Hi, the airport operators we sell to want a self-driving robot that cleans the air and disinfects the floor while passengers are about. They own their machines, run them daily and pay their own technicians to fix them, so a robot waiting for repair costs them twice. Plan on 100 a year. It's an upper-middle product: price matters, but uptime matters more.

It has to pass a 600 mm gap, turn round on the spot in a 1.2 m aisle, stay under 1.25 m tall so people see over it, and weigh under 75 kg. Expect 5 degree ramps, 10 mm thresholds, 1 m/s in open halls, and stairs it must never drive down. Glazed piers reach 35 °C. I want at least 300 m3/h of air cleaned of virus-carrying particles and smells, with no ozone left in it. On the floor, one pass at 0.2 m/s or faster should kill 90 percent of common bacteria over a strip at least 300 mm wide, with nothing wet and nothing that harms bystanders. It runs five hours on a charge, then has ten hours a night on our existing dock: two sprung pins 60 mm apart, 150 mm above the floor, 29 V at 5 A.

People must notice it, so it should be lit and able to speak. Trolleys will shove the front with 500 N, and somebody will rest a foot there, say 200 N. A touch on the front must stop it. One hit on a button must stop everything without software, and staff must be able to push a dead one away. Filters should change in ten minutes with no tool but a key. We have the usual suppliers: foundries, moulders, machine shops, plastics fabricators, printers, sheet metal, board assembly and painters. Use whichever make sense.

**Design reasoning**

**What the hall asks of it**

I budget 60 kg, but adding up the pieces gives nearer 67 kg, so I calculate with 67. The hardest steady pull is starting up a 5 degree ramp at 0.5 m/s2: 67 × (9.81 × sin 5° + 0.5) = 91 N, or about 100 N with rolling drag. The front must take 500 N from a trolley and 200 N from a foot. The lamp and the battery set the heat and the running time.

**Turning in a 1.2 m aisle**

Two driven wheels on the body's centre line, with four castors, turn the robot about its middle. The farthest corner is the nose, 250 mm out and 405 mm forward, so it sweeps a circle of about 0.95 m. A driven axle at the rear castor line would be simpler to suspend, but it sweeps 1.3 m and fails.

Hub motors with solid 170 mm tyres sit outboard. Geared motors would have to lie inboard, where only 32 mm remains between each wheel carrier and the 200 mm wide battery. At 100 N each wheel needs 50 × 0.085 = 4.3 N m; the hubs are rated 5 and peak at 12, with no reducer.

**Keeping grip over ramps and thresholds**

With six wheels on a rigid frame, the driven pair would hang at the foot of a ramp. The geometry there asks for about 8 mm of drop, so each wheel carrier slides on two 12 mm rods, 11 mm down and 13 mm up. Two springs per wheel press with 2.91 N/mm × 25 mm × 2 = 146 N. With the wheel's own 4.7 kg, each tyre carries about 192 N, and the pair 58 percent of the weight. The pull then needs a friction of 0.26, or 0.35 with the wheels 8 mm down.

The tyre stands 50 mm outboard of the rods, which at rest puts about 107 N on each bush. At a friction of 0.1 the four bushes resist with 43 N, well under the spring force. The carriers are milled 6061 aluminium, because bush bores and axle slot must line up; the rods are C45 steel.

Climbing a 10 mm threshold takes about 7.7 N m at a drive wheel (192 × 0.085 × sin 28°), inside the peak. Bush friction, which the push on the edge raises, comes on top and has to be worked out.

**Stopping before the stairs**

Spring-applied brakes of 5 N m in each hub give 10 / 0.085 = 118 N. A 5 degree ramp pulls 57 N, so they hold. From 0.6 m/s the robot would stop in about 120 mm on the level, counting 30 ms for the brakes to close, but down that ramp it would need about 220 mm. The front drop sensors look down 200 mm ahead of the trailing castor wheels. On these sensors alone the controller therefore allows 0.4 m/s, which takes 0.4 × 0.03 + 0.4² / (2 × (118 − 57) / 67) = 0.10 m down the ramp. Anything faster, up to 1 m/s, is only for floor that the depth camera has already seen.

In a turn beside an edge the castors move out sideways, where the front and rear sensors may not look. So each castor has a drop sensor near the base's edge, between it and the drive wheel, which meets the edge at least 120 mm before the trailing castor does. Turning on the spot, the controller keeps the castors to 0.25 m/s. With an inertia of about 4 kg m2 the brakes slow the turn by 118 × 0.202 / 4 = 6 rad/s2, and the castors stop within 30 mm.

Reversing down a ramp at 0.2 m/s, it stops in 28 mm. The rear sensors look down 88 mm ahead of the trailing castor wheels, but just 28 mm until these have swung round, so a slower start has to be worked out.

The lidar scans at 328 mm, through a black acrylic window in the waist between base and shell. That saves a turret on top and keeps the scan low enough to meet luggage.

**The air path**

Air enters through the rear door and passes mesh, plasma, carbon and HEPA in that order, so the carbon takes the plasma's ozone. At 360 m3/h clean filters and openings ask for about 280 Pa. An axial fan of this size is a poor match for that pressure, so a centrifugal blower, rated 300 Pa at that flow, lies flat on the filter box. Its scroll opens into a grille above the door.

The 42 outlet slots give 15,000 mm2. The grille is also where people will push, so it is 10 mm ABS: 100 N on one 2.5 mm bar gives 100 × 44 / 8 / 42 = 13 MPa.

**Light on the floor**

A mercury tube makes more ultraviolet per watt, but it is fragile glass in the part that gets kicked. I use 36 UV-C LEDs behind quartz, under the nose. They take 77 W and should put 2.9 W on the floor. Over a 352 mm strip at 0.25 m/s that is 2.9 / (0.352 × 0.25) = 33 J/m2, or 3.3 mJ/cm2.

The boards lie on a finned aluminium profile. Two fans blow along it, and printed ducts turn the warm air down through vents, away from the fans' intake. A silicone skirt reaches to 27 mm above the floor.

**A nose that can be kicked**

A separate bumper strip would lengthen the robot, so the whole nose is the bumper. It slides 4 mm on four shoulder screws against two safety edges, which switch at 2 mm and 25 N each. The screws' slots are 6.5 wide on 5.5 shoulders, because ABS grows about 0.7 mm more than steel over 440 mm and 20 K.

Behind it a 3.04 mm tray carries the lamp, and two struts take its thrust to the chassis. The tray is S355, since the lamp's opening, the vents and the screw slots leave just 39 mm of its 460 mm width; the bolted heat sink bridges the gap.

**Frame, battery and power**

One folded 3.04 mm steel plate forms a well for battery and drives, with steps over the castors. Four aluminium posts carry the deck, and the deck carries air unit and shell. The battery holds 1,024 Wh: at a mean of 180 W that is 5.7 hours, or 5.1 from nine tenths of it. A second pack would add 9 kg and break the mass limit.

The stop button drops a self-holding relay and the motor contactor. That cuts drives, blower, plasma and lamp, and the brakes close. A held button releases them for pushing. It sits 880 mm up, just above the grille, as nobody can push and hold a button beside the main switch, at 235 mm. The brakes need power to open, 20 W for the two. When the battery is flat, they take it from a small reserve battery on the electronics tray, which lasts 25.6 × 0.6 / 20 = 0.77 hours.

**Covers at a hundred a year**

Injection tools for a shell 754 mm tall make no sense here. Shell and base covers are 3 mm ABS, vacuum formed in halves with 1 degree of draft, then routed and painted. Sheet metal parts are laser cut and bent from three gauges, with clinched nuts. Small plastic lugs and holders are printed. Motors, castors, filters, sensors and connectors are bought.

**Building and repair**

Build upwards: chassis, castors, drives, electronics tray, posts and deck; then battery, rear panel, air unit, shell, covers, lamp and nose. Each wheel cable gets a loop for the spring travel. One cable climbs the filter box to the blower. The shell's leads end in two deck plugs, reached through the filter door, and the lamp has its own plug.

For filters, a key frees the door, two thumb screws free the retainer, and straps pull the packs out. The battery leaves at the back once rear cover, rear bracket and strap are off. Lifting the shell is slower: nose, lamp and both base covers must come off first.

**Check against the brief**

- Gap, aisle and height: met, at 500 of 600 mm, 0.95 of 1.2 m and 1,100 of 1,250 mm.
- Mass: met, at about 67 of 75 kg.
- Ramps and 1 m/s: met by calculation, with 4.3 of the rated 5 N m, and 11.8 rad/s × 0.085 = 1.0 m/s.
- Thresholds: to be tested. Hit square on, both tyres need a friction of 0.53 at the edge, which a wet strip may not give; the tyres then need a grippier tread.
- Stairs: met by calculation, driving forward, down a 5 degree ramp and turning beside an edge, with 0.4 m/s as the limit on the drop sensors alone. The start of a reverse is still open.
- Air: flow met with clean filters, 360 m3/h against 300. How much dust they may hold before it falls below 300 m3/h is to be tested. Particle, smell and ozone removal are to be tested.
- Floor: speed met, at 0.25 m/s. The opening is 352 mm wide, but the LED boards end 153 mm from the middle, so the dose at the edges of a 300 mm strip has to be worked out. The 90 percent kill is to be tested; handbooks ask about 3 to 6 mJ/cm2 for common bacteria, so the hardier ones need more LED power.
- Bystanders: nothing wet is used. Stray ultraviolet at the sides must be measured before use among people; if it is too strong, the skirt must reach lower.
- 35 °C: to be tested with the lamp lit, as the controller switches it off when it gets too hot.
- Five hours: to be measured, as a new battery's 5.1 hours rest on an estimated mean of 180 W; about four once it has aged to 80 percent. With blower and lamp at full power, a new one lasts about three and a half. A 50 Ah pack would give 50 × 25.6 × 0.9 × 0.8 / 180 = 5.1 hours aged at that mean, for about 2 kg more and a full ten hours on the dock, computer asleep. It must come in the present case, as one a quarter bigger would foul the wheel cables, or the electronics tray when lifted out; whether such a pack is sold must be checked. Full power stays under five: will the buyer accept that?
- Dock: contacts met, 60 mm apart and 150 mm up. Charge met with the computer asleep, 40 Ah / 5 A = 8 hours from flat. Awake, it takes about 1 A of that, and the charge needs the full ten hours with nothing to spare.
- Light and voice: met, with a lit front arch, glow strips and a speaker.
- Trolley: pushed squarely, the struts hold it, at 250 / (37 × 3.04) = 2 MPa each, plus about 250 × 15 / (37 × 3.04² / 6) = 66 MPa of bending, as their screws sit 15 mm beside the web; the steel yields at 235 MPa. A push on a corner has to be worked out; the plastic nose and the tray are to be tested. Foot: to be tested at a nose corner.
- Touch: missed above the nose, where nothing switches. On the nose, 25 to 50 N triggers the stop, but the robot rolls farther than the 2 mm of travel left, so the other sensors must slow it first. The front above needs switching strips. Both they and the nose need a soft outer edge that, after the switch has closed, still yields by more than the roll left at that lower speed down a ramp; on the nose the depth adds length, and has to be worked out within the 1.2 m aisle.
- Stop button: met, as its two contacts cut the relay and the contactor by wire.
- Hand pushing: met, with the button to be held just above the grille, and with a flat battery for about 45 minutes on the reserve.
- Filter change: no tool but the key; the ten minutes are to be tested.
- Repair: not timed. The blower lies under the shell, and a quicker way to it has to be found.
- Price: not costed; that needs suppliers' quotes before release.

One more weak spot is tipping. The castors stand 320 mm apart, so a sideways push of 67 × 9.81 × 0.16 = 105 N at 1 m height can tip it, and less with the castors turned inward. Lengthwise, 67 × 9.81 × 0.166 = 109 N can do it. The castors must move apart both ways under a bigger base; how far, within the 600 mm gap and the 1.2 m aisle, has to be worked out for people leaning on it.

None of these changes is in the model that follows. Together they may add no more than the 8 kg left below 75. Release waits for all of them except the larger battery, and for that too if a new 40 Ah pack falls short of five hours.

design.py (build123d, millimetres) builds the pieces and their assembly, and ends with product, the parts list, where each made piece names the folder of its shop programs. Its other words: bodies: what moves as one, the first standing still; joins: how the copies of a body hold; joints: a tree, each at 0 in the pose drawn; stops: copies that meet at the end of a range; rolls: how it runs on the floor; springs: their two ends; cables: drawn only; order: each copy with the way it comes from, and how far; show: about six seconds of the product at work; along: threaded on before the wire is fixed; bends: pressed aside as the other moves; yearly: how many are made in a year; spec: the ratings, loads, sizes and flows of such a product; drives: what moves each axis. Part 1 of 4:

FILE: design.py
import functools
import math

from build123d import *


# Self-driving air and floor disinfection robot. The nose points to -y, and the origin lies on the floor under the drive axle.


def sin(degrees):
    return math.sin(math.radians(degrees))


def cos(degrees):
    return math.cos(math.radians(degrees))


def tan(degrees):
    return math.tan(math.radians(degrees))


def corners(x, y):
    return [(i * x, j * y) for j in (-1, 1) for i in (1, -1)]


def pair(x, y=0):
    return [(s * x, y) for s in SIDES]


SIDES = (1, -1)  # the robot's left, then its right
THIN, MEDIUM, HEAVY = 1.21, 1.9, 3.04  # metal sheet
CLEAR = {3: 3.4, 4: 4.5, 5: 5.5, 6: 6.6, 8: 9}  # clearance holes
NUT_HOLE, STUD_HOLE, STANDOFF_HOLE, RIVET_HOLE = {3: 4.2, 4: 5.4, 5: 6.4}, 4, {3: 4.2, 4: 7.1}, 3.3  # for self-clinching nuts, studs and standoffs, and blind rivets
SHOULDER_D, SHOULDER_L, SHOULDER_SLOT = 5.5, 3.5, 5.9  # DIN 923 M4 shoulder screw, and a slot that runs on it
GX16, USB_THREAD = 16, 20  # threads of the round connectors
BOND = 0.1  # glue line

# Shell and base
HEIGHT = 1100
HALF_W, HALF_L, CORNER_R = 237, 280, 75
WALL = 3
DRAFT = 1  # of the formed covers
SKIRT_Z, BASE_TOP, SHELL_Z = 30, 311, 346
BASE_H, SHELL_H = BASE_TOP - SKIRT_Z, HEIGHT - SHELL_Z
SHOULDER_R, LEDGE_IN, SEAM = 8, 25, 0.6
WAIST_IN, WAIST_H = 14, 33.5
LEAN = 10  # front and back of the shell
RING_T, RING_X, RING_Y, RING_R = 8, 203, 246, 40  # foot ring
STRIP_W, STRIP_T, SHELL_SEAM = 40, 2, 0.18  # seam strip
SHELL_SCREWS = corners(211, 70) + corners(110, 254)
PILOTS, PILOT_D, PILOT_L = pair(211), 6, 10  # two pins on the deck set the shell in its place
LUG_L, LUG_H, LUG_X, LUG_Y, LUG_PITCH = 36, 20, 214, 184, 20
TAB_L, TAB_H, TAB_Z = 50, 70, 250
SONAR_X, SONAR_Z, SONAR_D = 93, 260, 16
REAR_SONAR_X, REAR_SONAR_Z = 110, 125
SPEAKER_Z, SPEAKER_HOLE, SPEAKER_RINGS = 248, 3, ((10, 6), (20, 12), (30, 18))  # radius and holes of each ring
NOTCH_W, NOTCH_TOP = 330, 125  # way from the base into the nose

# Front face; heights are measured up the face from the shell's rim
ARCH_R, ARCH_TOP, ARCH_GAP = 150, 490, 1
BANDS, BAND_PITCH, BAND_FIRST, BAND_W, BAND_DEEP = 10, 45, 63, 4, 0.8
SLOT_L, SLOT_H, SLOT_UP = 156, 28, 558
LENSES = ((-47.5, 12), (-20, 14), (20, 12), (47.5, 12))  # x and diameter
CAMERA, CAMERA_HOLES = (124, 29, 26), 95
CAMERA_TILT, CAMERA_UP, CAMERA_BACK = 30, 6, 7.75  # to the leaning face: it looks 20 degrees down, and sees the floor from 560 before the nose
CAMERA_OPENING, HOLDER_T = (122, 23), 7
GLOW_BOX_DEEP, GLOW_BOX_T, GLOW_BOX_LAP, GLOW_BOX_LOW, GLOW_BOX_R = 22, 1.5, 7, 22, 45
GLOW_BOX_HOLE = (80, 50)
BAR, BAR_X, BAR_UP, BAR_TOP = (170, 16), 118, (130, 305), 425  # LED bars

# Rear face
DOOR_HALF, DOOR_LOW, DOOR_TOP, DOOR_R, DOOR_GAP = 149, 26, 414, 12, 0.5
DOOR_SLOTS, DOOR_SLOT, DOOR_PITCH, DOOR_SLOTS_UP = (21, 4), (70, 7), (13, 77), 200
DOOR_GRIP, DOOR_GRIP_X = (70, 18), 70
DOOR_STOP, DOOR_STOP_X, DOOR_STOP_LAP, HOOK_L, HOOK_LAP = (32, 17), 128, 8, 140, 7
LOCK_UP, LOCK_GRIP, LOCK_D, LOCK_L, LOCK_FLATS = DOOR_TOP - 30, 10.2, 16, 10, 13.5
REED, REED_X, MAGNET_X, REED_UP = (8, 23, 6), -154, -142, 70
OUTLET_UP, OUTLET_SLOTS, OUTLET_SLOT, OUTLET_PITCH = 471, (6, 7), (44, 8.5), (47, 11)  # 15000 mm2
GRILLE, GRILLE_R, GRILLE_T, GRILLE_GAP = (285, 80), 4, 10, 0.5  # the outlet's grille
STOP_UP, STOP_HOLE, STOP_DISC = 600, 22.3, (60, 0.5)
RELEASE_AT = (-100, 545)  # the brake release button, in a thumb's reach above the grille
CONTACT_X, CONTACT_Z, CONTACT_BLOCK, CONTACT_SCREW_X = 30, 150, (120, 30, 26), 52  # the contacts are the rearmost point
SWITCH_Z, SWITCH_SCREW_X, BUTTON_X, BUTTON_D = 235, 24, 55, 12
BACK_SCREW_X, BACK_SCREW_Z, BACK_STANDOFF = 62, 194, 14  # the rear cover is screwed on from behind
SHELL_SOCKET_AT, CAMERA_SOCKET_AT = pair(175, 205)  # on the deck, in reach through the filter door
SHELL_CLIPS_UP = (70, 280, 490)

# Nose
NOSE_HALF, NOSE_Y, NOSE_SLOPE, NOSE_TIP_R = 250, -405, 30, 13
CHEEK_T, CHEEK_R, CHEEK_Y, CHEEK_EDGE = 12, 74, -193, 5
CHEEK_SLOT, CHEEK_SLOT_Y, CHEEK_SLOT_Z = (70, 10, 3), -180, 121
HOOD_HALF, HOOD_LIP, HOOD_GAP = NOSE_HALF - CHEEK_T, 24, 2
NOSE_L = CHEEK_Y - NOSE_Y
NOSE_TIP_H = CHEEK_R + CHEEK_R / cos(NOSE_SLOPE) - NOSE_L * tan(NOSE_SLOPE)
SLOPE_L = (NOSE_L - CHEEK_R * sin(NOSE_SLOPE)) / cos(NOSE_SLOPE)
INSERT_HALF, INSERT_UP, INSERT_R, INSERT_T = 158, 116, 50, 2
INSERT_LINES, INSERT_PITCH, INSERT_CROSS, INSERT_GROOVE = 5, 55, 34, (2.4, 0.5)
NOSE_LUG_X, NOSE_LUG_Y, NOSE_LUG_L, NOSE_LUG_PITCH = 220, -322, 64, 44
NOSE_SLOT = 6.5  # on the shoulder screws, with room for the plastic nose to grow and shrink across the steel tray
BUMPER_TRAVEL = 4  # the whole nose is the bumper: it slides back on two safety edges, which switch after 2 and push it out again
EDGE, EDGE_X, EDGE_GRIP, EDGE_PRELOAD = (100, 10, 10), 150, 6, 0.3

# Chassis
WELL_Z, STEP_Z, WELL_HALF_L, WELL_HALF_W, WHEEL_BAY = 38, 100, 118, 171, 135
CHASSIS_X, CHASSIS_Y, CHASSIS_R = 224, 262, 56
WELL_TOP, STEP_TOP = WELL_Z + HEAVY, STEP_Z + HEAVY
CASTORS, CASTOR_HOLES = corners(160, 196), corners(25.75, 30.75)
CASTOR_D, CASTOR_TRAIL, CASTOR_PLATE = 75, 30, 2.5
EARTH_AT = (114, 175)
POST, POSTS = 20, corners(195, 147)
DECK_Z, DECK_X, DECK_Y = SHELL_Z - HEAVY, 218, 261
DECK_WAYS = ((125, -160), (-125, -160), (186, 30), (90, 75))  # cable holes
BATTERY, BATTERY_SOCKET_X, BATTERY_PEGS, PEG_L, PEG_SLEEVE = (200, 214, 122), 60, corners(105, 70), 14, (10, 12)
STRAP_W, STRAP_LEG_Y, STRAP_SCREW_X, STRAP_SCREW_Y = 50, 122, 13, 143
PAD, PAD_Y, PAD_T, PAD_SQUEEZED = (44, 40), 80, 4, 2.7
BATTERY_VOLTS, BATTERY_CUSHION = 25.6, (160, 40, 10)
BRACKET_SCREW_Y, FRONT_BRACKET_W, REAR_BRACKET_W, BRACKET_FOOT = 226, 84, 150, 46
LIDAR_Y, LIDAR_Z, LIDAR_HOLES, SPEAKER_HOLES = -212, 298, corners(28, 28), corners(26.5, 26.5)
REAR_DROPS, REAR_DROP_WAYS = pair(100, 254), pair(112, 230)
SIDE_DROPS = corners(218, 150)  # they watch where the castors move out in a turn, clear of the castors' sweep

# Drives and their suspension
WHEEL_D, WHEEL_W, WHEEL_X = 170, 45, 202
AXLE_Z, AXLE_D, AXLE_FLATS = WHEEL_D / 2, 16, 14
CARRIER, CARRIER_X, CARRIER_LOW = (40, 120, 50), 152, -6.5  # its underside, from the axle
CARRIER_TOP = CARRIER_LOW + CARRIER[2]
CAP, CAP_SCREWS = (40, 52, 12.7), corners(10, 16)
ROD_D, ROD_Y, ROD_FOOT_D = 12, 45, 18
BUSH_D, BUSH_L, BUSH_FLANGE_D, BUSH_FLANGE = 18, 20, 24, 3
SPRING_WIRE, SPRING_D, SPRING_COILS, SPRING_FITTED, SPRING_FREE = 2, 22, 7, 40, 65  # 2.9 N/mm, 73 N each as fitted
DROOP, BUMP, STOP_RING_T = 11, 13, 4
BRIDGE_Z = AXLE_Z + CARRIER_TOP + BUSH_FLANGE + SPRING_FITTED
BRIDGE_TOP = BRIDGE_Z + HEAVY
BRIDGE_LEG_Y, BRIDGE_FOOT, BRIDGE_SCREWS = 124, 30, corners(10, 143)
ROD_L = BRIDGE_Z - WELL_TOP
ROD_FOOT = AXLE_Z + CARRIER_LOW - BUSH_FLANGE - DROOP - STOP_RING_T - WELL_TOP
BUFFER_H, BUFFER_STUD = BUSH_FLANGE + SPRING_FITTED - BUMP, 18
GUARD_STANDOFF, TRAY_STANDOFF = 20, 40  # they leave room to lift the battery out of its well, under the wired tray
WHEEL_GUARD_Z, WHEEL_GUARD_X, WHEEL_GUARD_Y, WHEEL_GUARD_FLAP = BRIDGE_TOP + GUARD_STANDOFF, (175, 228), 98, 85

# Electronics
TRAY, TRAY_Z, TRAY_SCREW_Y, TRAY_WAY_X = (344, 260), WHEEL_GUARD_Z + THIN + TRAY_STANDOFF, 85, 112
TRAY_TOP, STANDOFF, BOARD_T, BOARD_R = TRAY_Z + MEDIUM, 8, 1.6, 2
BOARD_Z = TRAY_Z + STANDOFF
CONTROL_BOARD, CONTROL_AT = (170, 70), (0, -92)
POWER_BOARD, POWER_AT = (150, 72), (-60, 91)
PLUG_PITCH, PLUG_ROW = 16.5, 27
CONTROL_ROWS = (("glow front right", "sonar front right", "serial", "drop rear right", "nose", "drop rear left", "shell", "sonar front left", "glow front left"),
                ("glow rear right", "power", "sonar rear right", "link", "air", "sonar rear left", "plasma", "blower", "glow rear left"))
CONTROL_PLUGS = {name: ((i - 4) * PLUG_PITCH, side * PLUG_ROW) for row, side in zip(CONTROL_ROWS, (-1, 1)) for i, name in enumerate(row)}
POWER_PLUGS = {"battery": (52, 27), "charge": (9, 27), "stop": (-8, 28), "buttons": (-24, 28), "drive": (-39, 28), "brake left": (-51, 28), "brake right": (-61, 28),
               "reserve": (18, -28), "computer": (-4, -28), "link": (-22, -28), "control": (-48, -28)}
DRIVER_HOLES = corners(69, 40)
CONTACTOR_AT, CONTACTOR_HOLES = (62, 92), ((0, -29), (0, 29))
FUSE_AT, BOARD_FUSE_AT, FUSE_HOLES = (128, 88), (100, 88), ((0, -32), (0, 32))
RESERVE, RESERVE_AT, RESERVE_HOLES = (52, 58, 30), (117, -88), ((0, -35), (0, 35))  # reserve battery for the brakes
COMPUTER_Y, COMPUTER_HOLES = -165, corners(50, 56)
ANTENNAS = ((165, -205), (-165, -205))
AIR_SENSOR_AT, AIR_SENSOR_HOLES = (105, 205), ((-33, 0), (33, 0))

# Floor lamp
# 36 LEDs of 275 nm with 60 degree lenses, at 330 mA, take 77 W and give 3.4 W of UV-C, 2.9 W of it on the floor: over the 352 swath, 3.3 mJ/cm2 a pass at 0.25 m/s, and 10 at 0.08 m/s
UV_Y, UV_TRAY_TOP, UV_TRAY_WIDE, UV_TRAY_X, UV_NECK_X = -325, 52, -285, 230, 160
UV_TRAY_Z, UV_TRAY_FRONT, UV_TRAY_WALL = UV_TRAY_TOP - HEAVY, NOSE_Y + WALL + BUMPER_TRAVEL, -CHASSIS_Y - 6
UV_TRAY_SCREWS = pair(55, -246) + pair(140, -246)
STRUT_X, STRUT_Z, STRUT_H, STRUT_FLANGE, STRUT_HOLE_X, STRUT_HOLE_Z = 85, 74.5, 37, 26, 15, 9.5
UV_OPENING, UV_FRAME, UV_PANE, UV_SKIRT_T = (352, 36), (372, 62, 12), (360, 44, 2), 10
SINK, SINK_BASE, SINK_FINS, SINK_FIN_PITCH = (368, 62, 25), 6, 6, 8
FAN, FANS, FAN_HOLES, FAN_BORE = (40, 40, 15), pair(22), corners(16, 16), 38
FAN_PLATE, FAN_PLATE_Z, FAN_PLATE_SCREWS, LAMP_SOCKET_AT = (320, 44), UV_TRAY_TOP + SINK[2], pair(110), (9, 14)
UV_VENT, UV_VENT_R, UV_VENT_X = (28, 40), 5, 195  # the fans draw from the base, and their warm air leaves toward the floor
DUCT_WALL, DUCT_LIP, DUCT_PLAY, DUCT_TURN = 2, 1.2, 0.5, 12
UV_SCREWS = [(x, y) for x in (-140, 0, 140) for y in (-26.5, 26.5)]
UV_BOARD, UV_BOARD_T, UV_BOARD_X, UV_BOARD_HOLES = (150, 32), 0.8, 78, ((-58, 8), (-9, 8), (47, 8))  # thin, to pass its heat to the sink
UV_PAD_T, UV_LEAD_X = 0.3, 168
BAR_PLUG_X, UV_PLUG_X = BAR[0] / 2 - 7, UV_BOARD[0] / 2 - 5.3
DROP_X, DROP_Y, DROP_HOLES = 198, -366, ((-11, 0), (11, 0))
NOSE_GLOW_L, NOSE_GLOW_Y, LAMP_WAY_X, SIDE_GLOW_Y, SIDE_GLOW_Z = 330, -368, 174, 148, 38

# Air unit
BOX_HALF, BOX_FRONT, BOX_REAR, BOX_H, BOX_FLANGE = 146, -90, 170, 420, 22
BOX_SCREWS = [(x, y) for y in (BOX_FRONT + 20, BOX_REAR - 20) for x in (BOX_HALF + 13, -BOX_HALF - 13)]
BOX_ROWS = (-150, 0, 150)  # heights of the seam rivets, from the middle
FILTER_W, FILTER_H, FILTER_RIM, MESH_T, PLASMA_T, CARBON_T, HEPA_T = 290, 340, 14, 12, 24, 30, 55
GASKET_W, GASKET_T, GASKET_SQUEEZED = 8, 10, 7.5  # soft EPDM foam: it takes up 2 either way in the stack of four packs
PLASMA_Y = BOX_REAR - MESH_T - PLASMA_T
SEAT_Y = PLASMA_Y - CARBON_T - HEPA_T - GASKET_SQUEEZED
BOX_MID = SHELL_Z + BOX_H / 2
FILTER_PLAY, RETAINER_W = 2, 30
SHELF_H, SHELF_RIVET_X, SHELF_SCREW_Z = (BOX_H - FILTER_H - FILTER_PLAY) / 2, 100, BOX_H / 2 - 26
LID_Z = SHELL_Z + BOX_H
LID_TOP, LID_FRONT = LID_Z + MEDIUM, -162
EAR, EAR_X, EAR_PLAY = (30, 16), 90, 3  # the cassette's key runs in a slot of its shelf: it goes in one way round only, and no deeper than its own place
FEED, FEED_HOLES = (30, 24, 14), pair(22)
FEED_AT = (EAR_X, PLASMA_Y - EAR_PLAY - FEED[1] / 2)
RISER_Y, CLIP_ROWS, CLIP_T = 30, (-100, 100), 1.2
RISER_CLIP = (4, 10)  # bore, and from its axis to the stud
BLOWER_AT, INLET_R, IMPELLER_R, BLOWER_HOLES = (-40, -22), 60, 95, corners(20.5, 20.5)
GUARD_RINGS, GUARD_PITCH, GUARD_WIRE, INLET_SCREW_R = 7, 8, 1.6, 79
INLET_SCREWS = corners(INLET_SCREW_R * cos(45), INLET_SCREW_R * sin(45))
SCROLL_H, MOUTH_HALF, MOUTH_FOAM, MOUTH_FOAM_SQUEEZED = 80, 145, 10, 7
MOUTH_FRAME = (2 * MOUTH_HALF + 18, SCROLL_H + 14)  # the grille's flange, and the gasket on it
SCROLL_LEFT, SCROLL_FRONT, SCROLL_RIGHT, SCROLL_REAR, TONGUE_X, TONGUE_ANGLE = 140, -128, -116, 104, 48, 27  # from the blower's axis
FLARE_Y = (40, 170)
SCROLL_RADII, SCROLL_TAB = (30, 30, 120, 110, 98, 10, 10), 14
SPACERS = ((125, -113), (-100, -116), (-96, 98), (180, 126), (-100, 160))
SCROLL_TOP = LID_TOP + SCROLL_H

UP = (Align.CENTER, Align.CENTER, Align.MIN)
DOWN = (Align.CENTER, Align.CENTER, Align.MAX)
FACE = Plane((0, -HALF_L, 0), x_dir=(1, 0, 0), z_dir=(0, -cos(LEAN), sin(LEAN)))  # flat face of a shell half
SLOPE = Plane((0, 0, NOSE_TIP_H), x_dir=(1, 0, 0), z_dir=(0, -sin(NOSE_SLOPE), cos(NOSE_SLOPE)))  # top of the nose


# ---- Sketches and features that several pieces share


def arch(radius, top, bottom):
    with BuildSketch() as outline:
        with BuildLine():
            Polyline((-radius, top - radius), (-radius, bottom), (radius, bottom), (radius, top - radius))
            ThreePointArc((radius, top - radius), (0, top), (-radius, top - radius))
        make_face()
    return outline.sketch


def folded(points, thickness, *radii):
    """Section of a bent strip: points run along one face, and the material lies to their left. radii: one for all bends, or one for each."""
    radii, points = (radii or (thickness,)) * len(points), [Vector(p) for p in points]
    ways = [(b - a).normalized() for a, b in zip(points, points[1:])]
    lefts = [Vector(-way.Y, way.X) for way in ways]
    mitres = [lefts[0], *((a + b) / (1 + a.dot(b)) for a, b in zip(lefts, lefts[1:])), lefts[-1]]
    others = [p + mitre * thickness for p, mitre in zip(points, mitres)]
    with BuildSketch() as section:
        Polygon(*reversed(others), *points, align=None)
        for k, radius in zip(range(1, len(ways)), radii):
            inside, outside = (others[k], points[k]) if ways[k - 1].cross(ways[k]).Z > 0 else (points[k], others[k])
            fillet(section.vertices().sort_by_distance(inside)[0], radius)
            fillet(section.vertices().sort_by_distance(outside)[0], radius + thickness)
    return section.sketch


def holes(diameter, points, depth=60, plane=Plane.XY):
    """Holes at points of a plane, reaching depth to both sides of it."""
    return [Solid.make_cylinder(diameter / 2, 2 * depth, Plane(plane.from_local_coords((*p, -depth)), z_dir=plane.z_dir)) for p in points]


def moved(points, by):
    return [(x + by[0], y + by[1]) for x, y in points]


def board_holes(size):
    return [*corners(size[0] / 2 - 5, size[1] / 2 - 5), (0, 0)]


# ---- Shell


@functools.cache
def shell_body(inset, past=0):
    """Half of the shell, solid: an arch with a leaning flat face and a broad edge radius. It runs on under the rim, and past the parting."""
    less = inset - past * tan(DRAFT)
    with BuildPart() as body:
        with BuildSketch(Plane.XZ.offset(-past)):
            add(arch(HALF_W - less, SHELL_H - less, -120))
        extrude(amount=HALF_L + past + 30, taper=DRAFT)
        split(bisect_by=FACE.offset(-inset), keep=Keep.BOTTOM)
        flat = body.faces().sort_by(Axis(FACE.origin, FACE.z_dir))[-1]
        fillet(flat.edges().sort_by(Axis.Z)[1:], CORNER_R - inset)
    return body.part


@functools.cache
def shell_half():
    with BuildPart() as half:
        add(shell_body(0))
        add(shell_body(WALL, 5), mode=Mode.SUBTRACT)
        split(bisect_by=Plane.XY)
        split(bisect_by=Plane.XZ.offset(SHELL_SEAM / 2))  # one piece once bonded, filled and painted; formed in halves
    return half.part


def front_openings():
    with BuildSketch() as openings:
        add(arch(ARCH_R + ARCH_GAP / 2, ARCH_TOP + ARCH_GAP / 2, -12))
        with Locations((0, SLOT_UP)):
            SlotOverall(SLOT_L, SLOT_H)
    return openings.sketch


def rear_openings():
    with BuildSketch() as openings:
        with Locations((0, (DOOR_LOW + DOOR_TOP) / 2)):
            RectangleRounded(2 * DOOR_HALF, DOOR_TOP - DOOR_LOW, DOOR_R)
        with Locations((0, OUTLET_UP)):
            RectangleRounded(GRILLE[0] + 2 * GRILLE_GAP, GRILLE[1] + 2 * GRILLE_GAP, GRILLE_R + GRILLE_GAP)
        with Locations((0, STOP_UP)):
            Circle(STOP_HOLE / 2)
        with Locations(RELEASE_AT):
            Circle(BUTTON_D / 2 + 0.1)
    return openings.sketch


def make_front_shell():
    with BuildPart() as shell:
        add(shell_half())
        with BuildSketch(FACE):
            add(front_openings())
        extrude(amount=2 * WALL, both=True, mode=Mode.SUBTRACT)
    return shell.part


def make_rear_shell():
    with BuildPart() as shell:
        add(shell_half())
        with BuildSketch(FACE):
            add(rear_openings())
        extrude(amount=2 * WALL, both=True, mode=Mode.SUBTRACT)
    return shell.part


STRIP_R = HALF_W - WALL - STRIP_W / 2 * tan(DRAFT) - BOND


def make_seam_strip():
    top = SHELL_H - HALF_W + STRIP_R
    with BuildPart() as strip:
        with BuildSketch(Plane.XZ):
            add(arch(STRIP_R, top, RING_T + 2))
            add(arch(STRIP_R - STRIP_T, top - STRIP_T, 0), mode=Mode.SUBTRACT)
        extrude(amount=STRIP_W / 2, both=True)
    return strip.part


def make_foot_ring():
    x = HALF_W - WALL - BOND
    y = HALF_L - WALL / cos(LEAN) - RING_T * tan(LEAN) - BOND
    end = x - y * tan(DRAFT)
    with BuildPart() as ring:
        with BuildSketch() as plan:
            Polygon((x, 0), (end, y), (-end, y), (-x, 0), (-end, -y), (end, -y), align=None)
            fillet([v for v in plan.vertices() if abs(v.Y) > 1], (CORNER_R - WALL) / cos(LEAN))
            RectangleRounded(2 * RING_X, 2 * RING_Y, RING_R, mode=Mode.SUBTRACT)
        extrude(amount=RING_T)
        add(holes(5, SHELL_SCREWS), mode=Mode.SUBTRACT)  # for M4 heat-set inserts
        with BuildSketch():
            with Locations(PILOTS[0]):
                Circle(PILOT_D / 2 + 0.2)
            with Locations(PILOTS[1]):
                SlotOverall(PILOT_D + 3, PILOT_D + 0.4)
        extrude(amount=RING_T, mode=Mode.SUBTRACT)
    return ring.part


def arch_panel_outline():
    return arch(ARCH_R - ARCH_GAP / 2, ARCH_TOP - ARCH_GAP / 2, 0.6)


def make_arch_panel():
    with BuildPart() as panel:
        with BuildSketch():
            add(arch_panel_outline())
        extrude(amount=-WALL)
        with Locations(*[(0, BAND_FIRST + k * BAND_PITCH) for k in range(BANDS)]):
            Box(3 * ARCH_R, BAND_W, 2 * BAND_DEEP, mode=Mode.SUBTRACT)
    return panel.part


def light_box_body(inset, past=0):
    """The tray behind the arch, solid, hanging from z = past with 5 degrees of draft."""
    grow = past * tan(5) - inset
    with BuildPart() as body:
        with BuildSketch(Plane.XY.offset(past)) as plan:
            add(arch(ARCH_R - GLOW_BOX_LAP + GLOW_BOX_T + grow, ARCH_TOP - GLOW_BOX_LAP + GLOW_BOX_T + grow, GLOW_BOX_LOW - GLOW_BOX_T - grow))
            fillet(plan.vertices().group_by(Axis.Y)[0], GLOW_BOX_R + grow)
        extrude(amount=GLOW_BOX_DEEP + GLOW_BOX_T + past - inset, dir=(0, 0, -1), taper=5)
        fillet(body.edges().group_by(Axis.Z)[0], 5 - inset)
    return body.part


def make_light_box():
    low, top = GLOW_BOX_LOW - 10, ARCH_TOP + GLOW_BOX_LAP
    with BuildPart() as box:
        with Locations((0, (low + top) / 2)):
            Box(2 * (ARCH_R + GLOW_BOX_LAP), top - low, GLOW_BOX_T, align=DOWN)
        add(light_box_body(0))
        add(light_box_body(GLOW_BOX_T, 1), mode=Mode.SUBTRACT)
        add(holes(8, [GLOW_BOX_HOLE]), mode=Mode.SUBTRACT)
    return box.part


def make_camera_window():
    """A bezel. Bonded to the holder first, it is the holder's pilot in the slot."""
    with BuildPart() as window:
        with BuildSketch():
            SlotOverall(SLOT_L - 1, SLOT_H - 1)
            SlotOverall(*CAMERA_OPENING, mode=Mode.SUBTRACT)
        extrude(amount=2)
    return window.part


def make_camera_holder():
    """The camera's face lies at z = 0, and y is up. The two arms are cut to its tilt, and bonded behind the ends of the slot."""
    width, height, depth = CAMERA
    with BuildPart() as holder:
        with Locations((0, 0, -depth - HOLDER_T)):
            Box(SLOT_L + 24, height + 1, 2 * depth, align=UP)
        with Locations((0, 0, -depth)):
            Box(width + 2, 2 * height, 2 * depth, align=UP, mode=Mode.SUBTRACT)
        split(bisect_by=Plane((0, 0, CAMERA_BACK / cos(CAMERA_TILT)), z_dir=(0, sin(CAMERA_TILT), cos(CAMERA_TILT))), keep=Keep.BOTTOM)
        add(holes(16, [(0, 0)]), mode=Mode.SUBTRACT)  # way for the plug
        add(holes(CLEAR[4], pair(CAMERA_HOLES / 2)), mode=Mode.SUBTRACT)
    return holder.part


def make_filter_door():
    """A lift-out panel. It stands on the sill with its hook behind it, leans shut on its stops by its own weight, and is locked at the top."""
    with BuildPart() as door:
        with BuildSketch():
            with Locations((0, (DOOR_LOW + DOOR_TOP) / 2)):
                RectangleRounded(2 * (DOOR_HALF - DOOR_GAP), DOOR_TOP - DOOR_LOW - 2 * DOOR_GAP, DOOR_R - DOOR_GAP)
            with Locations((0, DOOR_SLOTS_UP)), GridLocations(*DOOR_PITCH, *DOOR_SLOTS):
                SlotOverall(*DOOR_SLOT, rotation=90, mode=Mode.SUBTRACT)  # air intake
            with Locations(*pair(DOOR_GRIP_X, LOCK_UP)):
                SlotOverall(*DOOR_GRIP, mode=Mode.SUBTRACT)  # finger holds
        extrude(amount=HEAVY)
        with BuildSketch(Plane.XY.shift_origin((0, LOCK_UP))):
            Circle(LOCK_D / 2 + 0.15)
            Rectangle(LOCK_FLATS + 0.3, 2 * LOCK_D, mode=Mode.INTERSECT)  # the cam lock's flats
        extrude(amount=HEAVY, mode=Mode.SUBTRACT)
    return door.part


def make_door_hook():
    """Bonded behind the door's lower edge. Its lip, from y = 0 on, goes behind the shell with 0.5 of play and a lead-in."""
    with BuildPart() as hook:
        with BuildSketch(Plane.YZ):
            Polygon((-18, 0), (-18, -5), (HOOK_LAP, -5), (HOOK_LAP, -1.8), (HOOK_LAP - 3, -0.5), (-2, -0.5), (-2, 0), align=None)
        extrude(amount=HOOK_L / 2, both=True)
    return hook.part


def make_door_stop():
    with BuildPart() as stop:
        Box(*DOOR_STOP, LOCK_GRIP - WALL - 0.3, align=DOWN)
        chamfer(stop.edges().group_by(Axis.Z)[0].filter_by(Axis.Y), 2)  # lead-in for the cam
    return stop.part


def make_outlet_grille():
    """Flush in the rear shell, and bonded behind it by its flange. Its bars are deep enough for a hand that pushes the robot."""
    with BuildPart() as grille:
        with BuildSketch():
            RectangleRounded(*GRILLE, GRILLE_R)
        extrude(amount=-WALL)
        with BuildSketch(Plane.XY.offset(-WALL)):
            RectangleRounded(*MOUTH_FRAME, GRILLE_R)
        extrude(amount=WALL - GRILLE_T)
        with BuildSketch():
            with GridLocations(*OUTLET_PITCH, *OUTLET_SLOTS):
                SlotOverall(*OUTLET_SLOT)
        extrude(amount=-GRILLE_T, mode=Mode.SUBTRACT)
    return grille.part


def make_outlet_gasket():
    with BuildPart() as gasket:
        with BuildSketch():
            RectangleRounded(*MOUTH_FRAME, GRILLE_R)
            RectangleRounded(2 * MOUTH_HALF - 8, SCROLL_H - 8, 2, mode=Mode.SUBTRACT)
        extrude(amount=-MOUTH_FOAM)
    return gasket.part


# ---- Base covers and nose


def base_half_width(z):
    return HALF_W - (z - SKIRT_Z) * tan(DRAFT)


@functools.cache
def base_body(inset, past=0):
    less = inset - past * tan(DRAFT)
    with BuildPart() as body:
        with BuildSketch(Plane.XY.offset(-past)):
            RectangleRounded(2 * (HALF_W - less), 2 * (HALF_L - less), CORNER_R - less)
        extrude(amount=BASE_H + past - inset, taper=DRAFT)
        fillet(body.edges().group_by(Axis.Z)[-1], SHOULDER_R - inset)
    return body.part


def top_opening():
    with BuildSketch() as opening:
        RectangleRounded(2 * (HALF_W - LEDGE_IN), 2 * (HALF_L - LEDGE_IN), CORNER_R - LEDGE_IN)
    return opening.sketch


@functools.cache
def cover_half():
    with BuildPart() as half:
        add(base_body(0))
        add(base_body(WALL, 5), mode=Mode.SUBTRACT)
        with BuildSketch(Plane.XY.offset(BASE_H)):
            add(top_opening())
        extrude(amount=-2 * WALL, mode=Mode.SUBTRACT)
        split(bisect_by=Plane.XZ.offset(SEAM / 2))
    return half.part


def front_cover_openings():
    with BuildSketch() as openings:
        RectangleRounded(NOTCH_W, 2 * (NOTCH_TOP - SKIRT_Z), 10)
        with Locations(*[(s * SONAR_X, SONAR_Z - SKIRT_Z) for s in SIDES]):
            Circle(SONAR_D / 2 + 0.3)
    return openings.sketch


def speaker_holes():
    return [(r * cos(360 * k / n), SPEAKER_Z - SKIRT_Z + r * sin(360 * k / n)) for r, n in SPEAKER_RINGS for k in range(n)]


def rear_cover_openings():
    with BuildSketch() as openings:
        with Locations((0, CONTACT_Z - SKIRT_Z)):
            RectangleRounded(CONTACT_BLOCK[0] + 3, CONTACT_BLOCK[1] + 3, 6.5)
        with Locations((0, SWITCH_Z - SKIRT_Z)):
            Circle(18)
        with Locations((-BUTTON_X, SWITCH_Z - SKIRT_Z)):  # the cover is turned round
            Circle(10)
        with Locations(*pair(REAR_SONAR_X, REAR_SONAR_Z - SKIRT_Z)):
            Circle(SONAR_D / 2 + 0.3)
    return openings.sketch


def make_front_cover():
    with BuildPart() as cover:
        add(cover_half())
        with BuildSketch(Plane.XZ.offset(HALF_L)):
            add(front_cover_openings())
        extrude(amount=12, both=True, mode=Mode.SUBTRACT)
        add(holes(SPEAKER_HOLE, speaker_holes(), 12, Plane.XZ.offset(HALF_L)), mode=Mode.SUBTRACT)
    return cover.part


def make_rear_cover():
    with BuildPart() as cover:
        add(cover_half())
        with BuildSketch(Plane.XZ.offset(HALF_L)):
            add(rear_cover_openings())
        extrude(amount=12, both=True, mode=Mode.SUBTRACT)
        add(holes(CLEAR[4], pair(BACK_SCREW_X, BACK_SCREW_Z - SKIRT_Z), 12, Plane.XZ.offset(HALF_L)), mode=Mode.SUBTRACT)
    return cover.part


def make_waist_window():
    """Black acrylic that is clear to the lidar's infrared."""
    x, y = HALF_W - WAIST_IN, HALF_L - WAIST_IN
    with BuildPart() as window:
        with BuildSketch():
            add(folded([(-x, -SEAM / 2), (-x, -y), (x, -y), (x, -SEAM / 2)], WALL, CORNER_R - WAIST_IN - WALL))
        extrude(amount=WAIST_H)
    return window.part


def lug(reach, lean, length, pitch):
    """A block that is bonded to a wall at x = reach, with two M4 inserts in its underside."""
    with BuildPart() as block:
        with BuildSketch(Plane.XZ):
            Polygon((-7, 0), (reach, 0), (reach - LUG_H * tan(lean), LUG_H), (reach - 4, LUG_H), (4, 10), (-7, 10), align=None)
        extrude(amount=length / 2, both=True)
        add(holes(5, [(0, s * pitch / 2) for s in SIDES], 8), mode=Mode.SUBTRACT)
    return block.part


def make_cover_lug():
    """The front cover is screwed down by its lugs; the rear one only stands on them."""
    return lug(base_half_width(STEP_TOP) - WALL - BOND - LUG_X, DRAFT, LUG_L, LUG_PITCH)


def make_nose_lug():
    return lug(HOOD_HALF - NOSE_LUG_X, 0, NOSE_LUG_L, NOSE_LUG_PITCH)


def make_cover_tab():
    with BuildPart() as tab:
        with BuildSketch():
            RectangleRounded(TAB_H, TAB_L, 5)
        extrude(amount=-WALL)
    return tab.part


def nose_line(out, up):
    """The nose from the side: down the slope, round the tip and back along the lip; out beyond the hood's face."""
    start = (up * cos(NOSE_SLOPE) - out * sin(NOSE_SLOPE), NOSE_TIP_H + up * sin(NOSE_SLOPE) + out * cos(NOSE_SLOPE))
    return [start, (-out, NOSE_TIP_H + out * tan(45 - NOSE_SLOPE / 2)), (-out, -out), (HOOD_LIP, -out)]


def make_nose_hood():
    def beside_base(angle):
        """A point of the slope beside the base's corner, angle round from its front."""
        radius = CORNER_R - 110 * tan(DRAFT) + HOOD_GAP
        return HALF_W - CORNER_R + radius * sin(angle), (CORNER_R - HALF_L - BUMPER_TRAVEL - radius * cos(angle) - NOSE_Y) / cos(NOSE_SLOPE)

    with BuildPart() as hood:
        with BuildSketch(Plane.YZ):
            add(folded(nose_line(0, SLOPE_L), WALL, NOSE_TIP_R - WALL))
        extrude(amount=HOOD_HALF, both=True)
        with BuildSketch(SLOPE):
            with BuildLine():
                Line((0, beside_base(0)[1]), beside_base(0))
                ThreePointArc(beside_base(0), beside_base(19), beside_base(38))
                ThreePointArc(beside_base(38), beside_base(57), beside_base(76))
                Line(beside_base(76), (0, beside_base(76)[1]))
                mirror(about=Plane.YZ)
            make_face()
        extrude(amount=2 * WALL, both=True, mode=Mode.SUBTRACT)
    return hood.part


def insert_lines():
    """The fine lines on the nose insert, as pairs of points on the slope."""
    along = [(k - INSERT_LINES // 2) * INSERT_PITCH for k in range(INSERT_LINES)]
    return [((-INSERT_HALF - 4, INSERT_CROSS), (INSERT_HALF + 4, INSERT_CROSS))] + [((x, INSERT_CROSS), (x, INSERT_UP + 4)) for x in along]


def nose_insert_blank():
    with BuildPart() as insert:
        with BuildSketch(Plane.YZ):
            add(folded(nose_line(INSERT_T, INSERT_UP), INSERT_T, NOSE_TIP_R))
        extrude(amount=INSERT_HALF, both=True)
        fillet(insert.edges().filter_by(Axis(SLOPE.origin, SLOPE.z_dir)).group_by(Axis.Y)[-1], INSERT_R)
    return insert.part


def make_nose_insert():
    with BuildPart() as insert:
        add(nose_insert_blank())
        with BuildSketch(SLOPE.offset(INSERT_T)):
            for a, b in insert_lines():
                with Locations(((a[0] + b[0]) / 2, (a[1] + b[1]) / 2)):
                    Rectangle(max(b[0] - a[0], INSERT_GROOVE[0]), max(b[1] - a[1], INSERT_GROOVE[0]))
        extrude(amount=-INSERT_GROOVE[1], mode=Mode.SUBTRACT)
    return insert.part


def cheek_outline():
    start, tip, low, _ = nose_line(0, SLOPE_L)
    with BuildSketch() as outline:
        with BuildLine():
            FilletPolyline(start, tip, low, (NOSE_L, 0), radius=NOSE_TIP_R)
            ThreePointArc((NOSE_L, 0), (NOSE_L + CHEEK_R, CHEEK_R), start)
        make_face()
    return outline.sketch


def cheek_slot():
    with BuildSketch() as slot:
        with Locations((CHEEK_SLOT_Y - NOSE_Y, CHEEK_SLOT_Z - SKIRT_Z)):
            SlotOverall(*CHEEK_SLOT[:2])
    return slot.sketch


def cheek(side):
    with BuildPart() as plate:
        with BuildSketch(Plane.YZ):
            add(cheek_outline())
        extrude(amount=CHEEK_T, dir=(side, 0, 0))
        fillet(plate.edges().group_by(Axis.X)[-1 if side > 0 else 0], CHEEK_EDGE)
        with BuildSketch(Plane.YZ.offset(side * CHEEK_T)):
            add(cheek_slot())
        extrude(amount=CHEEK_SLOT[2], both=True, mode=Mode.SUBTRACT)
    return plate.part


def make_left_cheek():
    return cheek(1)


def make_right_cheek():
    return cheek(-1)


# ---- Frame


def make_chassis_plate():
    """Stepped: the battery and the drives sit in the well, the castors under the steps. Its z is the height above the floor."""
    with BuildPart() as plate:
        with BuildSketch(Plane.YZ):
            add(folded([(-CHASSIS_Y, STEP_Z), (-WELL_HALF_L, STEP_Z), (-WELL_HALF_L, WELL_Z), (WELL_HALF_L, WELL_Z), (WELL_HALF_L, STEP_Z), (CHASSIS_Y, STEP_Z)], HEAVY))
        extrude(amount=CHASSIS_X, both=True)
        fillet(plate.edges().filter_by(Axis.Z).filter_by(lambda e: abs(e.center().Y) > CHASSIS_Y - 1), CHASSIS_R)
        with BuildSketch():
            with GridLocations(2 * WELL_HALF_W + 100, 0, 2, 1):
                RectangleRounded(100, 2 * WHEEL_BAY, 12)
        extrude(amount=2 * STEP_Z, mode=Mode.SUBTRACT)
        through = {
            CLEAR[8]: CASTOR_SCREWS + [p for s in SIDES for p in moved(CAP_SCREWS, (s * CARRIER_X, 0))],  # the latter let the key through to the axle caps
            CLEAR[6]: POSTS + corners(CARRIER_X, ROD_Y),
            CLEAR[4]: COVER_SCREWS + FRONT_BRACKET_SCREWS,
            NUT_HOLE[5]: BRIDGE_FEET + STRAP_SCREWS,
            NUT_HOLE[4]: UV_TRAY_SCREWS + REAR_BRACKET_SCREWS,
            STANDOFF_HOLE[4]: BATTERY_PEGS,
            STUD_HOLE: [EARTH_AT],
            12: REAR_DROP_WAYS,
            3: REAR_DROP_SCREWS + SIDE_DROP_SCREWS,  # M3
        }
        for diameter, points in through.items():
            add(holes(diameter, points, 2 * STEP_Z), mode=Mode.SUBTRACT)
        add(holes(4, STRAP_PINS, 2 * STEP_Z), mode=Mode.SUBTRACT)  # M4
        add(holes(NUT_HOLE[5], STRUT_REAR_SCREWS, 5, Plane.XZ.offset(WELL_HALF_L)), mode=Mode.SUBTRACT)
    return plate.part


CASTOR_SCREWS = [p for castor in CASTORS for p in moved(CASTOR_HOLES, castor)]
BRIDGE_FEET = [p for s in SIDES for p in moved(BRIDGE_SCREWS, (s * CARRIER_X, 0))]
STRAP_PINS, STRAP_SCREWS = pair(STRAP_SCREW_X, -STRAP_SCREW_Y), pair(STRAP_SCREW_X, STRAP_SCREW_Y)
STRUT_FRONT_SCREWS = pair(STRUT_X - STRUT_HOLE_X, STRUT_Z + STRUT_HOLE_Z)  # x and z
STRUT_REAR_SCREWS = moved(corners(STRUT_X + STRUT_HOLE_X, STRUT_HOLE_Z), (0, STRUT_Z))
REAR_DROP_SCREWS = [p for sensor in REAR_DROPS for p in moved(DROP_HOLES, sensor)]
SIDE_DROP_SCREWS = [(x, y + along) for x, y in SIDE_DROPS for along, _ in DROP_HOLES]
COMPUTER_SCREWS = moved(COMPUTER_HOLES, (0, COMPUTER_Y)) + moved(AIR_SENSOR_HOLES, AIR_SENSOR_AT)
COVER_SCREWS = pair(LUG_X, -LUG_Y - LUG_PITCH / 2) + pair(LUG_X, LUG_PITCH / 2 - LUG_Y)
NOSE_SCREWS = moved(corners(NOSE_LUG_X, NOSE_LUG_PITCH / 2), (0, NOSE_LUG_Y))
FRONT_BRACKET_SCREWS = [(s * (FRONT_BRACKET_W / 2 - 14), -BRACKET_SCREW_Y) for s in SIDES]
REAR_BRACKET_SCREWS = [(s * (REAR_BRACKET_W / 2 - 14), BRACKET_SCREW_Y) for s in SIDES]
POST_L, POST_TAP = DECK_Z - STEP_TOP, 18


def post_section():
    """20 x 20 profile with 6 mm slots and a 5 mm core hole."""
    with BuildSketch() as section:
        RectangleRounded(POST, POST, 1.5)
        with PolarLocations(0, 4):
            Polygon((4.5, -2.5), (7, -5), (8.2, -5), (8.2, -3), (11, -3), (11, 3), (8.2, 3), (8.2, 5), (7, 5), (4.5, 2.5), align=None, mode=Mode.SUBTRACT)
        Circle(2.5, mode=Mode.SUBTRACT)
    return section.sketch


def make_frame_post():
    with BuildPart() as post:
        with BuildSketch():
            add(post_section())
        extrude(amount=POST_L)
        with Locations((0, 0, 0), (0, 0, POST_L)):
            Cylinder(3, 2 * POST_TAP, mode=Mode.SUBTRACT)  # M6
    return post.part


def make_deck():
    with BuildPart() as deck:
        with BuildSketch():
            RectangleRounded(2 * DECK_X, 2 * DECK_Y, CHASSIS_R)
            with Locations((0, 208)), GridLocations(22, 0, 3, 1):
                SlotOverall(46, 10, rotation=90, mode=Mode.SUBTRACT)  # the blower draws the base's warm air up here
        extrude(amount=HEAVY)
        add(holes(CLEAR[6], [*POSTS, *ANTENNAS]) + holes(CLEAR[4], SHELL_SCREWS) + holes(20, DECK_WAYS), mode=Mode.SUBTRACT)
        add(holes(NUT_HOLE[4], BOX_SCREWS + COMPUTER_SCREWS) + holes(PILOT_D, PILOTS), mode=Mode.SUBTRACT)
        add(holes(GX16 + 0.2, [SHELL_SOCKET_AT]) + holes(USB_THREAD + 0.2, [CAMERA_SOCKET_AT]), mode=Mode.SUBTRACT)
    return deck.part


BOARD_POSTS = moved(board_holes(CONTROL_BOARD), CONTROL_AT) + moved(board_holes(POWER_BOARD), POWER_AT)
UNIT_SCREWS = DRIVER_HOLES + moved(CONTACTOR_HOLES, CONTACTOR_AT) + moved(FUSE_HOLES, FUSE_AT) + moved(FUSE_HOLES, BOARD_FUSE_AT) + moved(RESERVE_HOLES, RESERVE_AT)
TRAY_SCREWS = [(i * CARRIER_X, j * TRAY_SCREW_Y) for i in SIDES for j in SIDES]


def make_electronics_tray():
    with BuildPart() as tray:
        with BuildSketch():
            RectangleRounded(*TRAY, 10)
        extrude(amount=MEDIUM)
        add(holes(CLEAR[5], TRAY_SCREWS) + holes(16, pair(TRAY_WAY_X)), mode=Mode.SUBTRACT)
        add(holes(STANDOFF_HOLE[3], BOARD_POSTS) + holes(NUT_HOLE[4], UNIT_SCREWS), mode=Mode.SUBTRACT)
    return tray.part


def make_battery_strap():
    """Its front foot slides under two shoulder screws, and its rear foot is screwed down. With the rear cover, the rear bracket and this strap off,
    the battery is unplugged, lifted out of its well and drawn out at the back."""
    leg, top, end = STRAP_LEG_Y, WELL_TOP + BATTERY[2] + PAD_SQUEEZED - STEP_TOP, STRAP_SCREW_Y + 7
    with BuildPart() as strap:
        with BuildSketch(Plane.YZ):
            add(folded([(-end, 0), (-leg, 0), (-leg, top), (leg, top), (leg, 0), (end, 0)], HEAVY))
        extrude(amount=STRAP_W / 2, both=True)
        add(holes(CLEAR[5], STRAP_SCREWS), mode=Mode.SUBTRACT)
        with BuildSketch():
            with Locations(*moved(STRAP_PINS, (0, -9))):
                SlotCenterToCenter(20, SHOULDER_SLOT, rotation=90)
        extrude(amount=HEAVY, mode=Mode.SUBTRACT)
    return strap.part


def make_battery_pad():
    with BuildPart() as pad:
        Box(*PAD, PAD_T, align=DOWN)
    return pad.part


def make_battery_cushion():
    """One at each end of the well keeps the battery from sliding."""
    with BuildPart() as cushion:
        with BuildSketch():
            RectangleRounded(*BATTERY_CUSHION[:2], 5)
        extrude(amount=BATTERY_CUSHION[2])
    return cushion.part


def make_sensor_bracket():
    """Its upright, at y = 0, carries the speaker, and its shelf the lidar."""
    shelf, lidar = LIDAR_Z - STEP_TOP, LIDAR_Y + CHASSIS_Y
    upright = Plane.XZ.shift_origin((0, 0, SPEAKER_Z - STEP_TOP))
    with BuildPart() as bracket:
        with BuildSketch(Plane.YZ):
            add(folded([(lidar + 40, shelf), (0, shelf), (0, 0), (BRACKET_FOOT, 0)], MEDIUM))
        extrude(amount=FRONT_BRACKET_W / 2, both=True)
        add(holes(CLEAR[3], moved(LIDAR_HOLES, (0, lidar)), 5, Plane.XY.offset(shelf)) + holes(61, [(0, 0)], 5, upright), mode=Mode.SUBTRACT)
        add(holes(NUT_HOLE[4], moved(FRONT_BRACKET_SCREWS, (0, CHASSIS_Y)), 5) + holes(NUT_HOLE[3], SPEAKER_HOLES, 5, upright), mode=Mode.SUBTRACT)
    return bracket.part


def make_rear_bracket():
    """Its upright, at y = 0, carries the charging contacts, the main switch, the reset button and the rear cover."""
    contact, switch = CONTACT_Z - STEP_TOP, SWITCH_Z - STEP_TOP
    with BuildPart() as bracket:
        with BuildSketch(Plane.YZ):
            add(folded([(-BRACKET_FOOT, 0), (0, 0), (0, switch + 36)], MEDIUM))
        extrude(amount=REAR_BRACKET_W / 2, both=True)
        fillet(bracket.edges().filter_by(Axis.Y).group_by(Axis.Z)[-1], 10)
        screws = [(s * x, z) for x, z in ((CONTACT_SCREW_X, contact), (SWITCH_SCREW_X, switch)) for s in SIDES]
        add(holes(CLEAR[4], screws, 5, Plane.XZ) + holes(22, [(s * CONTACT_X, contact) for s in SIDES], 5, Plane.XZ) + holes(33, [(0, switch)], 5, Plane.XZ), mode=Mode.SUBTRACT)
        add(holes(BUTTON_D + 0.2, [(BUTTON_X, switch)], 5, Plane.XZ) + holes(STANDOFF_HOLE[4], pair(BACK_SCREW_X, BACK_SCREW_Z - STEP_TOP), 5, Plane.XZ), mode=Mode.SUBTRACT)
        add(holes(CLEAR[4], moved(REAR_BRACKET_SCREWS, (0, -CHASSIS_Y)), 5), mode=Mode.SUBTRACT)
    return bracket.part


def make_contact_block():
    with BuildPart() as block:
        with BuildSketch():
            RectangleRounded(*CONTACT_BLOCK[:2], 5)
        extrude(amount=CONTACT_BLOCK[2])
        add(holes(CONTACT_SEAT, pair(CONTACT_X)), mode=Mode.SUBTRACT)
        add(holes(4, [(s * CONTACT_SCREW_X, 0) for s in SIDES]), mode=Mode.SUBTRACT)  # M4
    return block.part


# The knurled stem is pressed into the block and stands out behind it, so that the screw clamps the ring terminal to brass alone
CONTACT_HEAD, CONTACT_STEM, CONTACT_TAP, CONTACT_SEAT, TERMINAL_T = (21, 3), (8, CONTACT_BLOCK[2] + 6), 11, 7.9, 0.8


def make_charging_contact():
    with BuildPart() as contact:
        Cylinder(CONTACT_HEAD[0] / 2, CONTACT_HEAD[1], align=UP)
        Cylinder(CONTACT_STEM[0] / 2, CONTACT_STEM[1], align=DOWN)
        chamfer(contact.edges().group_by(Axis.Z)[0] + contact.edges().group_by(Axis.Z)[-1], 0.5)
        with Locations((0, 0, -CONTACT_STEM[1])):
            Cylinder(2, CONTACT_TAP, align=UP, mode=Mode.SUBTRACT)  # M4
            Cylinder(1.65, CONTACT_TAP + 3, align=UP, mode=Mode.SUBTRACT)
    return contact.part


# ---- Suspension


CARRIER_TAP, BUFFER_TAP = 14, BUFFER_STUD + 2


def make_wheel_carrier():
    """The axle lies along x through the origin, with its upper flat on the floor of the slot."""
    under, top = Plane.XY.offset(CARRIER_LOW), Plane.XY.offset(CARRIER_TOP)
    with BuildPart() as carrier:
        with BuildSketch(under):
            RectangleRounded(*CARRIER[:2], 6)
        extrude(amount=CARRIER[2])
        Box(2 * CARRIER[0], AXLE_D + 0.1, AXLE_FLATS, mode=Mode.SUBTRACT)
        add(holes(BUSH_D, [(0, s * ROD_Y) for s in SIDES]), mode=Mode.SUBTRACT)
        chamfer(carrier.edges().filter_by(GeomType.CIRCLE).filter_by(lambda e: abs(e.radius - BUSH_D / 2) < 0.01), 0.5)
        for plane, points, deep in ((under, CAP_SCREWS, CARRIER_TAP), (top, [(0, 0)], BUFFER_TAP)):
            add(holes(6, points, deep, plane) + holes(5, points, deep + 3, plane), mode=Mode.SUBTRACT)  # M6
    return carrier.part


def make_axle_cap():
    """It bears on the axle's lower flat, and stays clear of the carrier so that it squeezes."""
    with BuildPart() as cap:
        with BuildSketch():
            RectangleRounded(*CAP[:2], 5)
        extrude(amount=-CAP[2])
        add(holes(CLEAR[6], CAP_SCREWS), mode=Mode.SUBTRACT)
    return cap.part


ROD_PLAY, ROD_TAP = 0.025, 15  # f7; the rods are tightened last, with the carrier on them, so that they line up

def make_guide_rod():
    with BuildPart() as rod:
        Cylinder(ROD_FOOT_D / 2, ROD_FOOT, align=UP)
        Cylinder((ROD_D - ROD_PLAY) / 2, ROD_L, align=UP)
        chamfer(rod.edges().group_by(Axis.Z)[0] + rod.edges().group_by(Axis.Z)[-1], 0.5)
        with Locations((0, 0, 0), (0, 0, ROD_L)):
            Cylinder(3, 2 * ROD_TAP, mode=Mode.SUBTRACT)  # M6
            Cylinder(2.5, 2 * (ROD_TAP + 3), mode=Mode.SUBTRACT)
    return rod.part


def make_suspension_spring():
    return sleeve(SPRING_D - 2 * SPRING_WIRE, SPRING_D, SPRING_FITTED)


def make_stop_ring():
    return sleeve(ROD_D - 0.4, BUSH_FLANGE_D - 2, STOP_RING_T)  # stretched over the rod


def make_suspension_bridge():
    top, leg, end = BRIDGE_Z - STEP_TOP, BRIDGE_LEG_Y, BRIDGE_LEG_Y + BRIDGE_FOOT
    with BuildPart() as bridge:
        with BuildSketch(Plane.YZ):
            add(folded([(-end, 0), (-leg, 0), (-leg, top), (leg, top), (leg, 0), (end, 0)], HEAVY))
        extrude(amount=CARRIER[0] / 2, both=True)
        add(holes(CLEAR[5], BRIDGE_SCREWS) + holes(CLEAR[6], [(0, s * ROD_Y) for s in SIDES], 2 * top), mode=Mode.SUBTRACT)
        add(holes(NUT_HOLE[5], [(0, s * TRAY_SCREW_Y) for s in SIDES], 2 * top), mode=Mode.SUBTRACT)
    return bridge.part


def make_wheel_guard():
    """It keeps what the tyre throws up from the electronics. Its x is measured from the robot's middle."""
    (inner, outer), y = WHEEL_GUARD_X, WHEEL_GUARD_Y
    with BuildPart() as guard:
        with BuildSketch(Plane.YZ.offset(inner)):
            add(folded([(-y, -WHEEL_GUARD_FLAP), (-y, 0), (y, 0), (y, -WHEEL_GUARD_FLAP)], THIN))
        extrude(amount=outer - inner)
        with BuildSketch():
            with Locations((CARRIER_X - 10, 0)):
                RectangleRounded(outer - CARRIER_X, 2 * (TRAY_SCREW_Y + 8), 5, align=(Align.MIN, Align.CENTER))
        extrude(amount=THIN)
        add(holes(CLEAR[5], [(CARRIER_X, s * TRAY_SCREW_Y) for s in SIDES]), mode=Mode.SUBTRACT)
    return guard.part


# ---- Floor lamp


UV_BOARD_SCREWS = [(s * (UV_BOARD_X + x), -s * y) for s in SIDES for x, y in UV_BOARD_HOLES]
FAN_SCREWS = [p for fan in FANS for p in moved(FAN_HOLES, fan)]
EDGE_Y = NOSE_Y + WALL + EDGE[1] - EDGE_PRELOAD  # the tray's edge behind a safety edge
DROP_SCREWS = [p for s in SIDES for p in moved(DROP_HOLES, (s * DROP_X, DROP_Y))]
LAMP_WAYS = pair(LAMP_WAY_X, NOSE_GLOW_Y)  # cable holes


def make_lamp_tray():
    """It hangs under the front step and reaches into the nose, which stops on its front edge. The origin lies under the middle of the lamp."""
    wall, rise, back = UV_TRAY_WALL - UV_Y, STEP_Z - UV_TRAY_TOP, (0, -UV_Y)
    with BuildPart() as tray:
        with BuildSketch(Plane.YZ):
            add(folded([(UV_TRAY_FRONT - UV_Y, 0), (wall, 0), (wall, rise), (wall + 32, rise)], HEAVY))
        extrude(amount=UV_TRAY_X, both=True)
        with BuildSketch():
            with Locations((0, UV_TRAY_WIDE - UV_Y + 50)), GridLocations(2 * UV_NECK_X + 200, 0, 2, 1):
                RectangleRounded(200, 100, 8)
            with Locations(*pair(EDGE_X, EDGE_Y - UV_Y)):
                RectangleRounded(EDGE[0] + 20, 20, 3, align=(Align.CENTER, Align.MAX))
            with Locations(*moved(NOSE_SCREWS, (0, BUMPER_TRAVEL / 2 - UV_Y + 0.5))):
                SlotCenterToCenter(BUMPER_TRAVEL + 1 + SHOULDER_D - NOSE_SLOT, NOSE_SLOT, rotation=90)
            RectangleRounded(*UV_OPENING, 4)
            with Locations(*pair(UV_VENT_X)):
                RectangleRounded(*UV_VENT, UV_VENT_R)
        extrude(amount=2 * rise, mode=Mode.SUBTRACT)
        add(holes(CLEAR[4], moved(UV_TRAY_SCREWS, back)) + holes(CLEAR[3], UV_SCREWS) + holes(12, moved(LAMP_WAYS, back)), mode=Mode.SUBTRACT)
        add(holes(CLEAR[5], moved(STRUT_FRONT_SCREWS, (0, -UV_TRAY_Z)), 5, Plane.XZ.offset(-wall)), mode=Mode.SUBTRACT)
        add(holes(3, moved(DROP_SCREWS, back)), mode=Mode.SUBTRACT)  # M3
    return tray.part


def make_nose_strut():
    """It takes a knock or a step on the nose from the lamp tray to the wall of the well, at y = 0. Turned over, it is the other side's."""
    front, web = UV_TRAY_WALL + WELL_HALF_L + HEAVY, HEAVY / 2
    with BuildPart() as strut:
        with BuildSketch():
            add(folded([(STRUT_FLANGE, 0), (-web, 0), (-web, front), (-STRUT_FLANGE, front)], HEAVY))
        extrude(amount=STRUT_H / 2, both=True)
        add(holes(CLEAR[5], [(STRUT_HOLE_X, s * STRUT_HOLE_Z) for s in SIDES], 5, Plane.XZ), mode=Mode.SUBTRACT)
        add(holes(NUT_HOLE[5], [(-STRUT_HOLE_X, s * STRUT_HOLE_Z) for s in SIDES], 5, Plane.XZ.offset(-front)), mode=Mode.SUBTRACT)
    return strut.part


def sink_section():
    with BuildSketch() as section:
        Rectangle(SINK[1], SINK_BASE, align=(Align.CENTER, Align.MIN))
        with GridLocations(SINK_FIN_PITCH, 0, SINK_FINS, 1):
            Trapezoid(3, SINK[2], 88.5, align=(Align.CENTER, Align.MIN))
    return section.sketch


def make_lamp_heat_sink():
    with BuildPart() as sink:
        with BuildSketch(Plane.YZ):
            add(sink_section())
        extrude(amount=SINK[0] / 2, both=True)
        add(holes(CLEAR[3], UV_SCREWS) + holes(CLEAR[4], pair(UV_LEAD_X)), mode=Mode.SUBTRACT)
        add(holes(3, UV_BOARD_SCREWS + FAN_SCREWS + FAN_PLATE_SCREWS), mode=Mode.SUBTRACT)  # M3
    return sink.part


def make_fan_plate():
    """It lies on the fins, so that the fans' air runs along them to both ends. Its upturned end carries the lamp's socket, and is cut back under the hood."""
    x, y, top = FAN_PLATE[0] / 2, FAN_PLATE[1] / 2, LAMP_SOCKET_AT[1] + 12
    end = Plane.YZ.offset(x)
    with BuildPart() as plate:
        with BuildSketch(Plane.XZ):
            add(folded([(-x, 0), (x, 0), (x, top)], THIN))
        extrude(amount=y, both=True)
        with BuildSketch(end):
            Polygon((-y, top - 17), (0, top), (-y, top), align=None)
        extrude(amount=2 * THIN, both=True, mode=Mode.SUBTRACT)
        add(holes(FAN_BORE, FANS) + holes(CLEAR[3], FAN_SCREWS + FAN_PLATE_SCREWS) + holes(GX16 + 0.2, [LAMP_SOCKET_AT], 5, end), mode=Mode.SUBTRACT)
    return plate.part
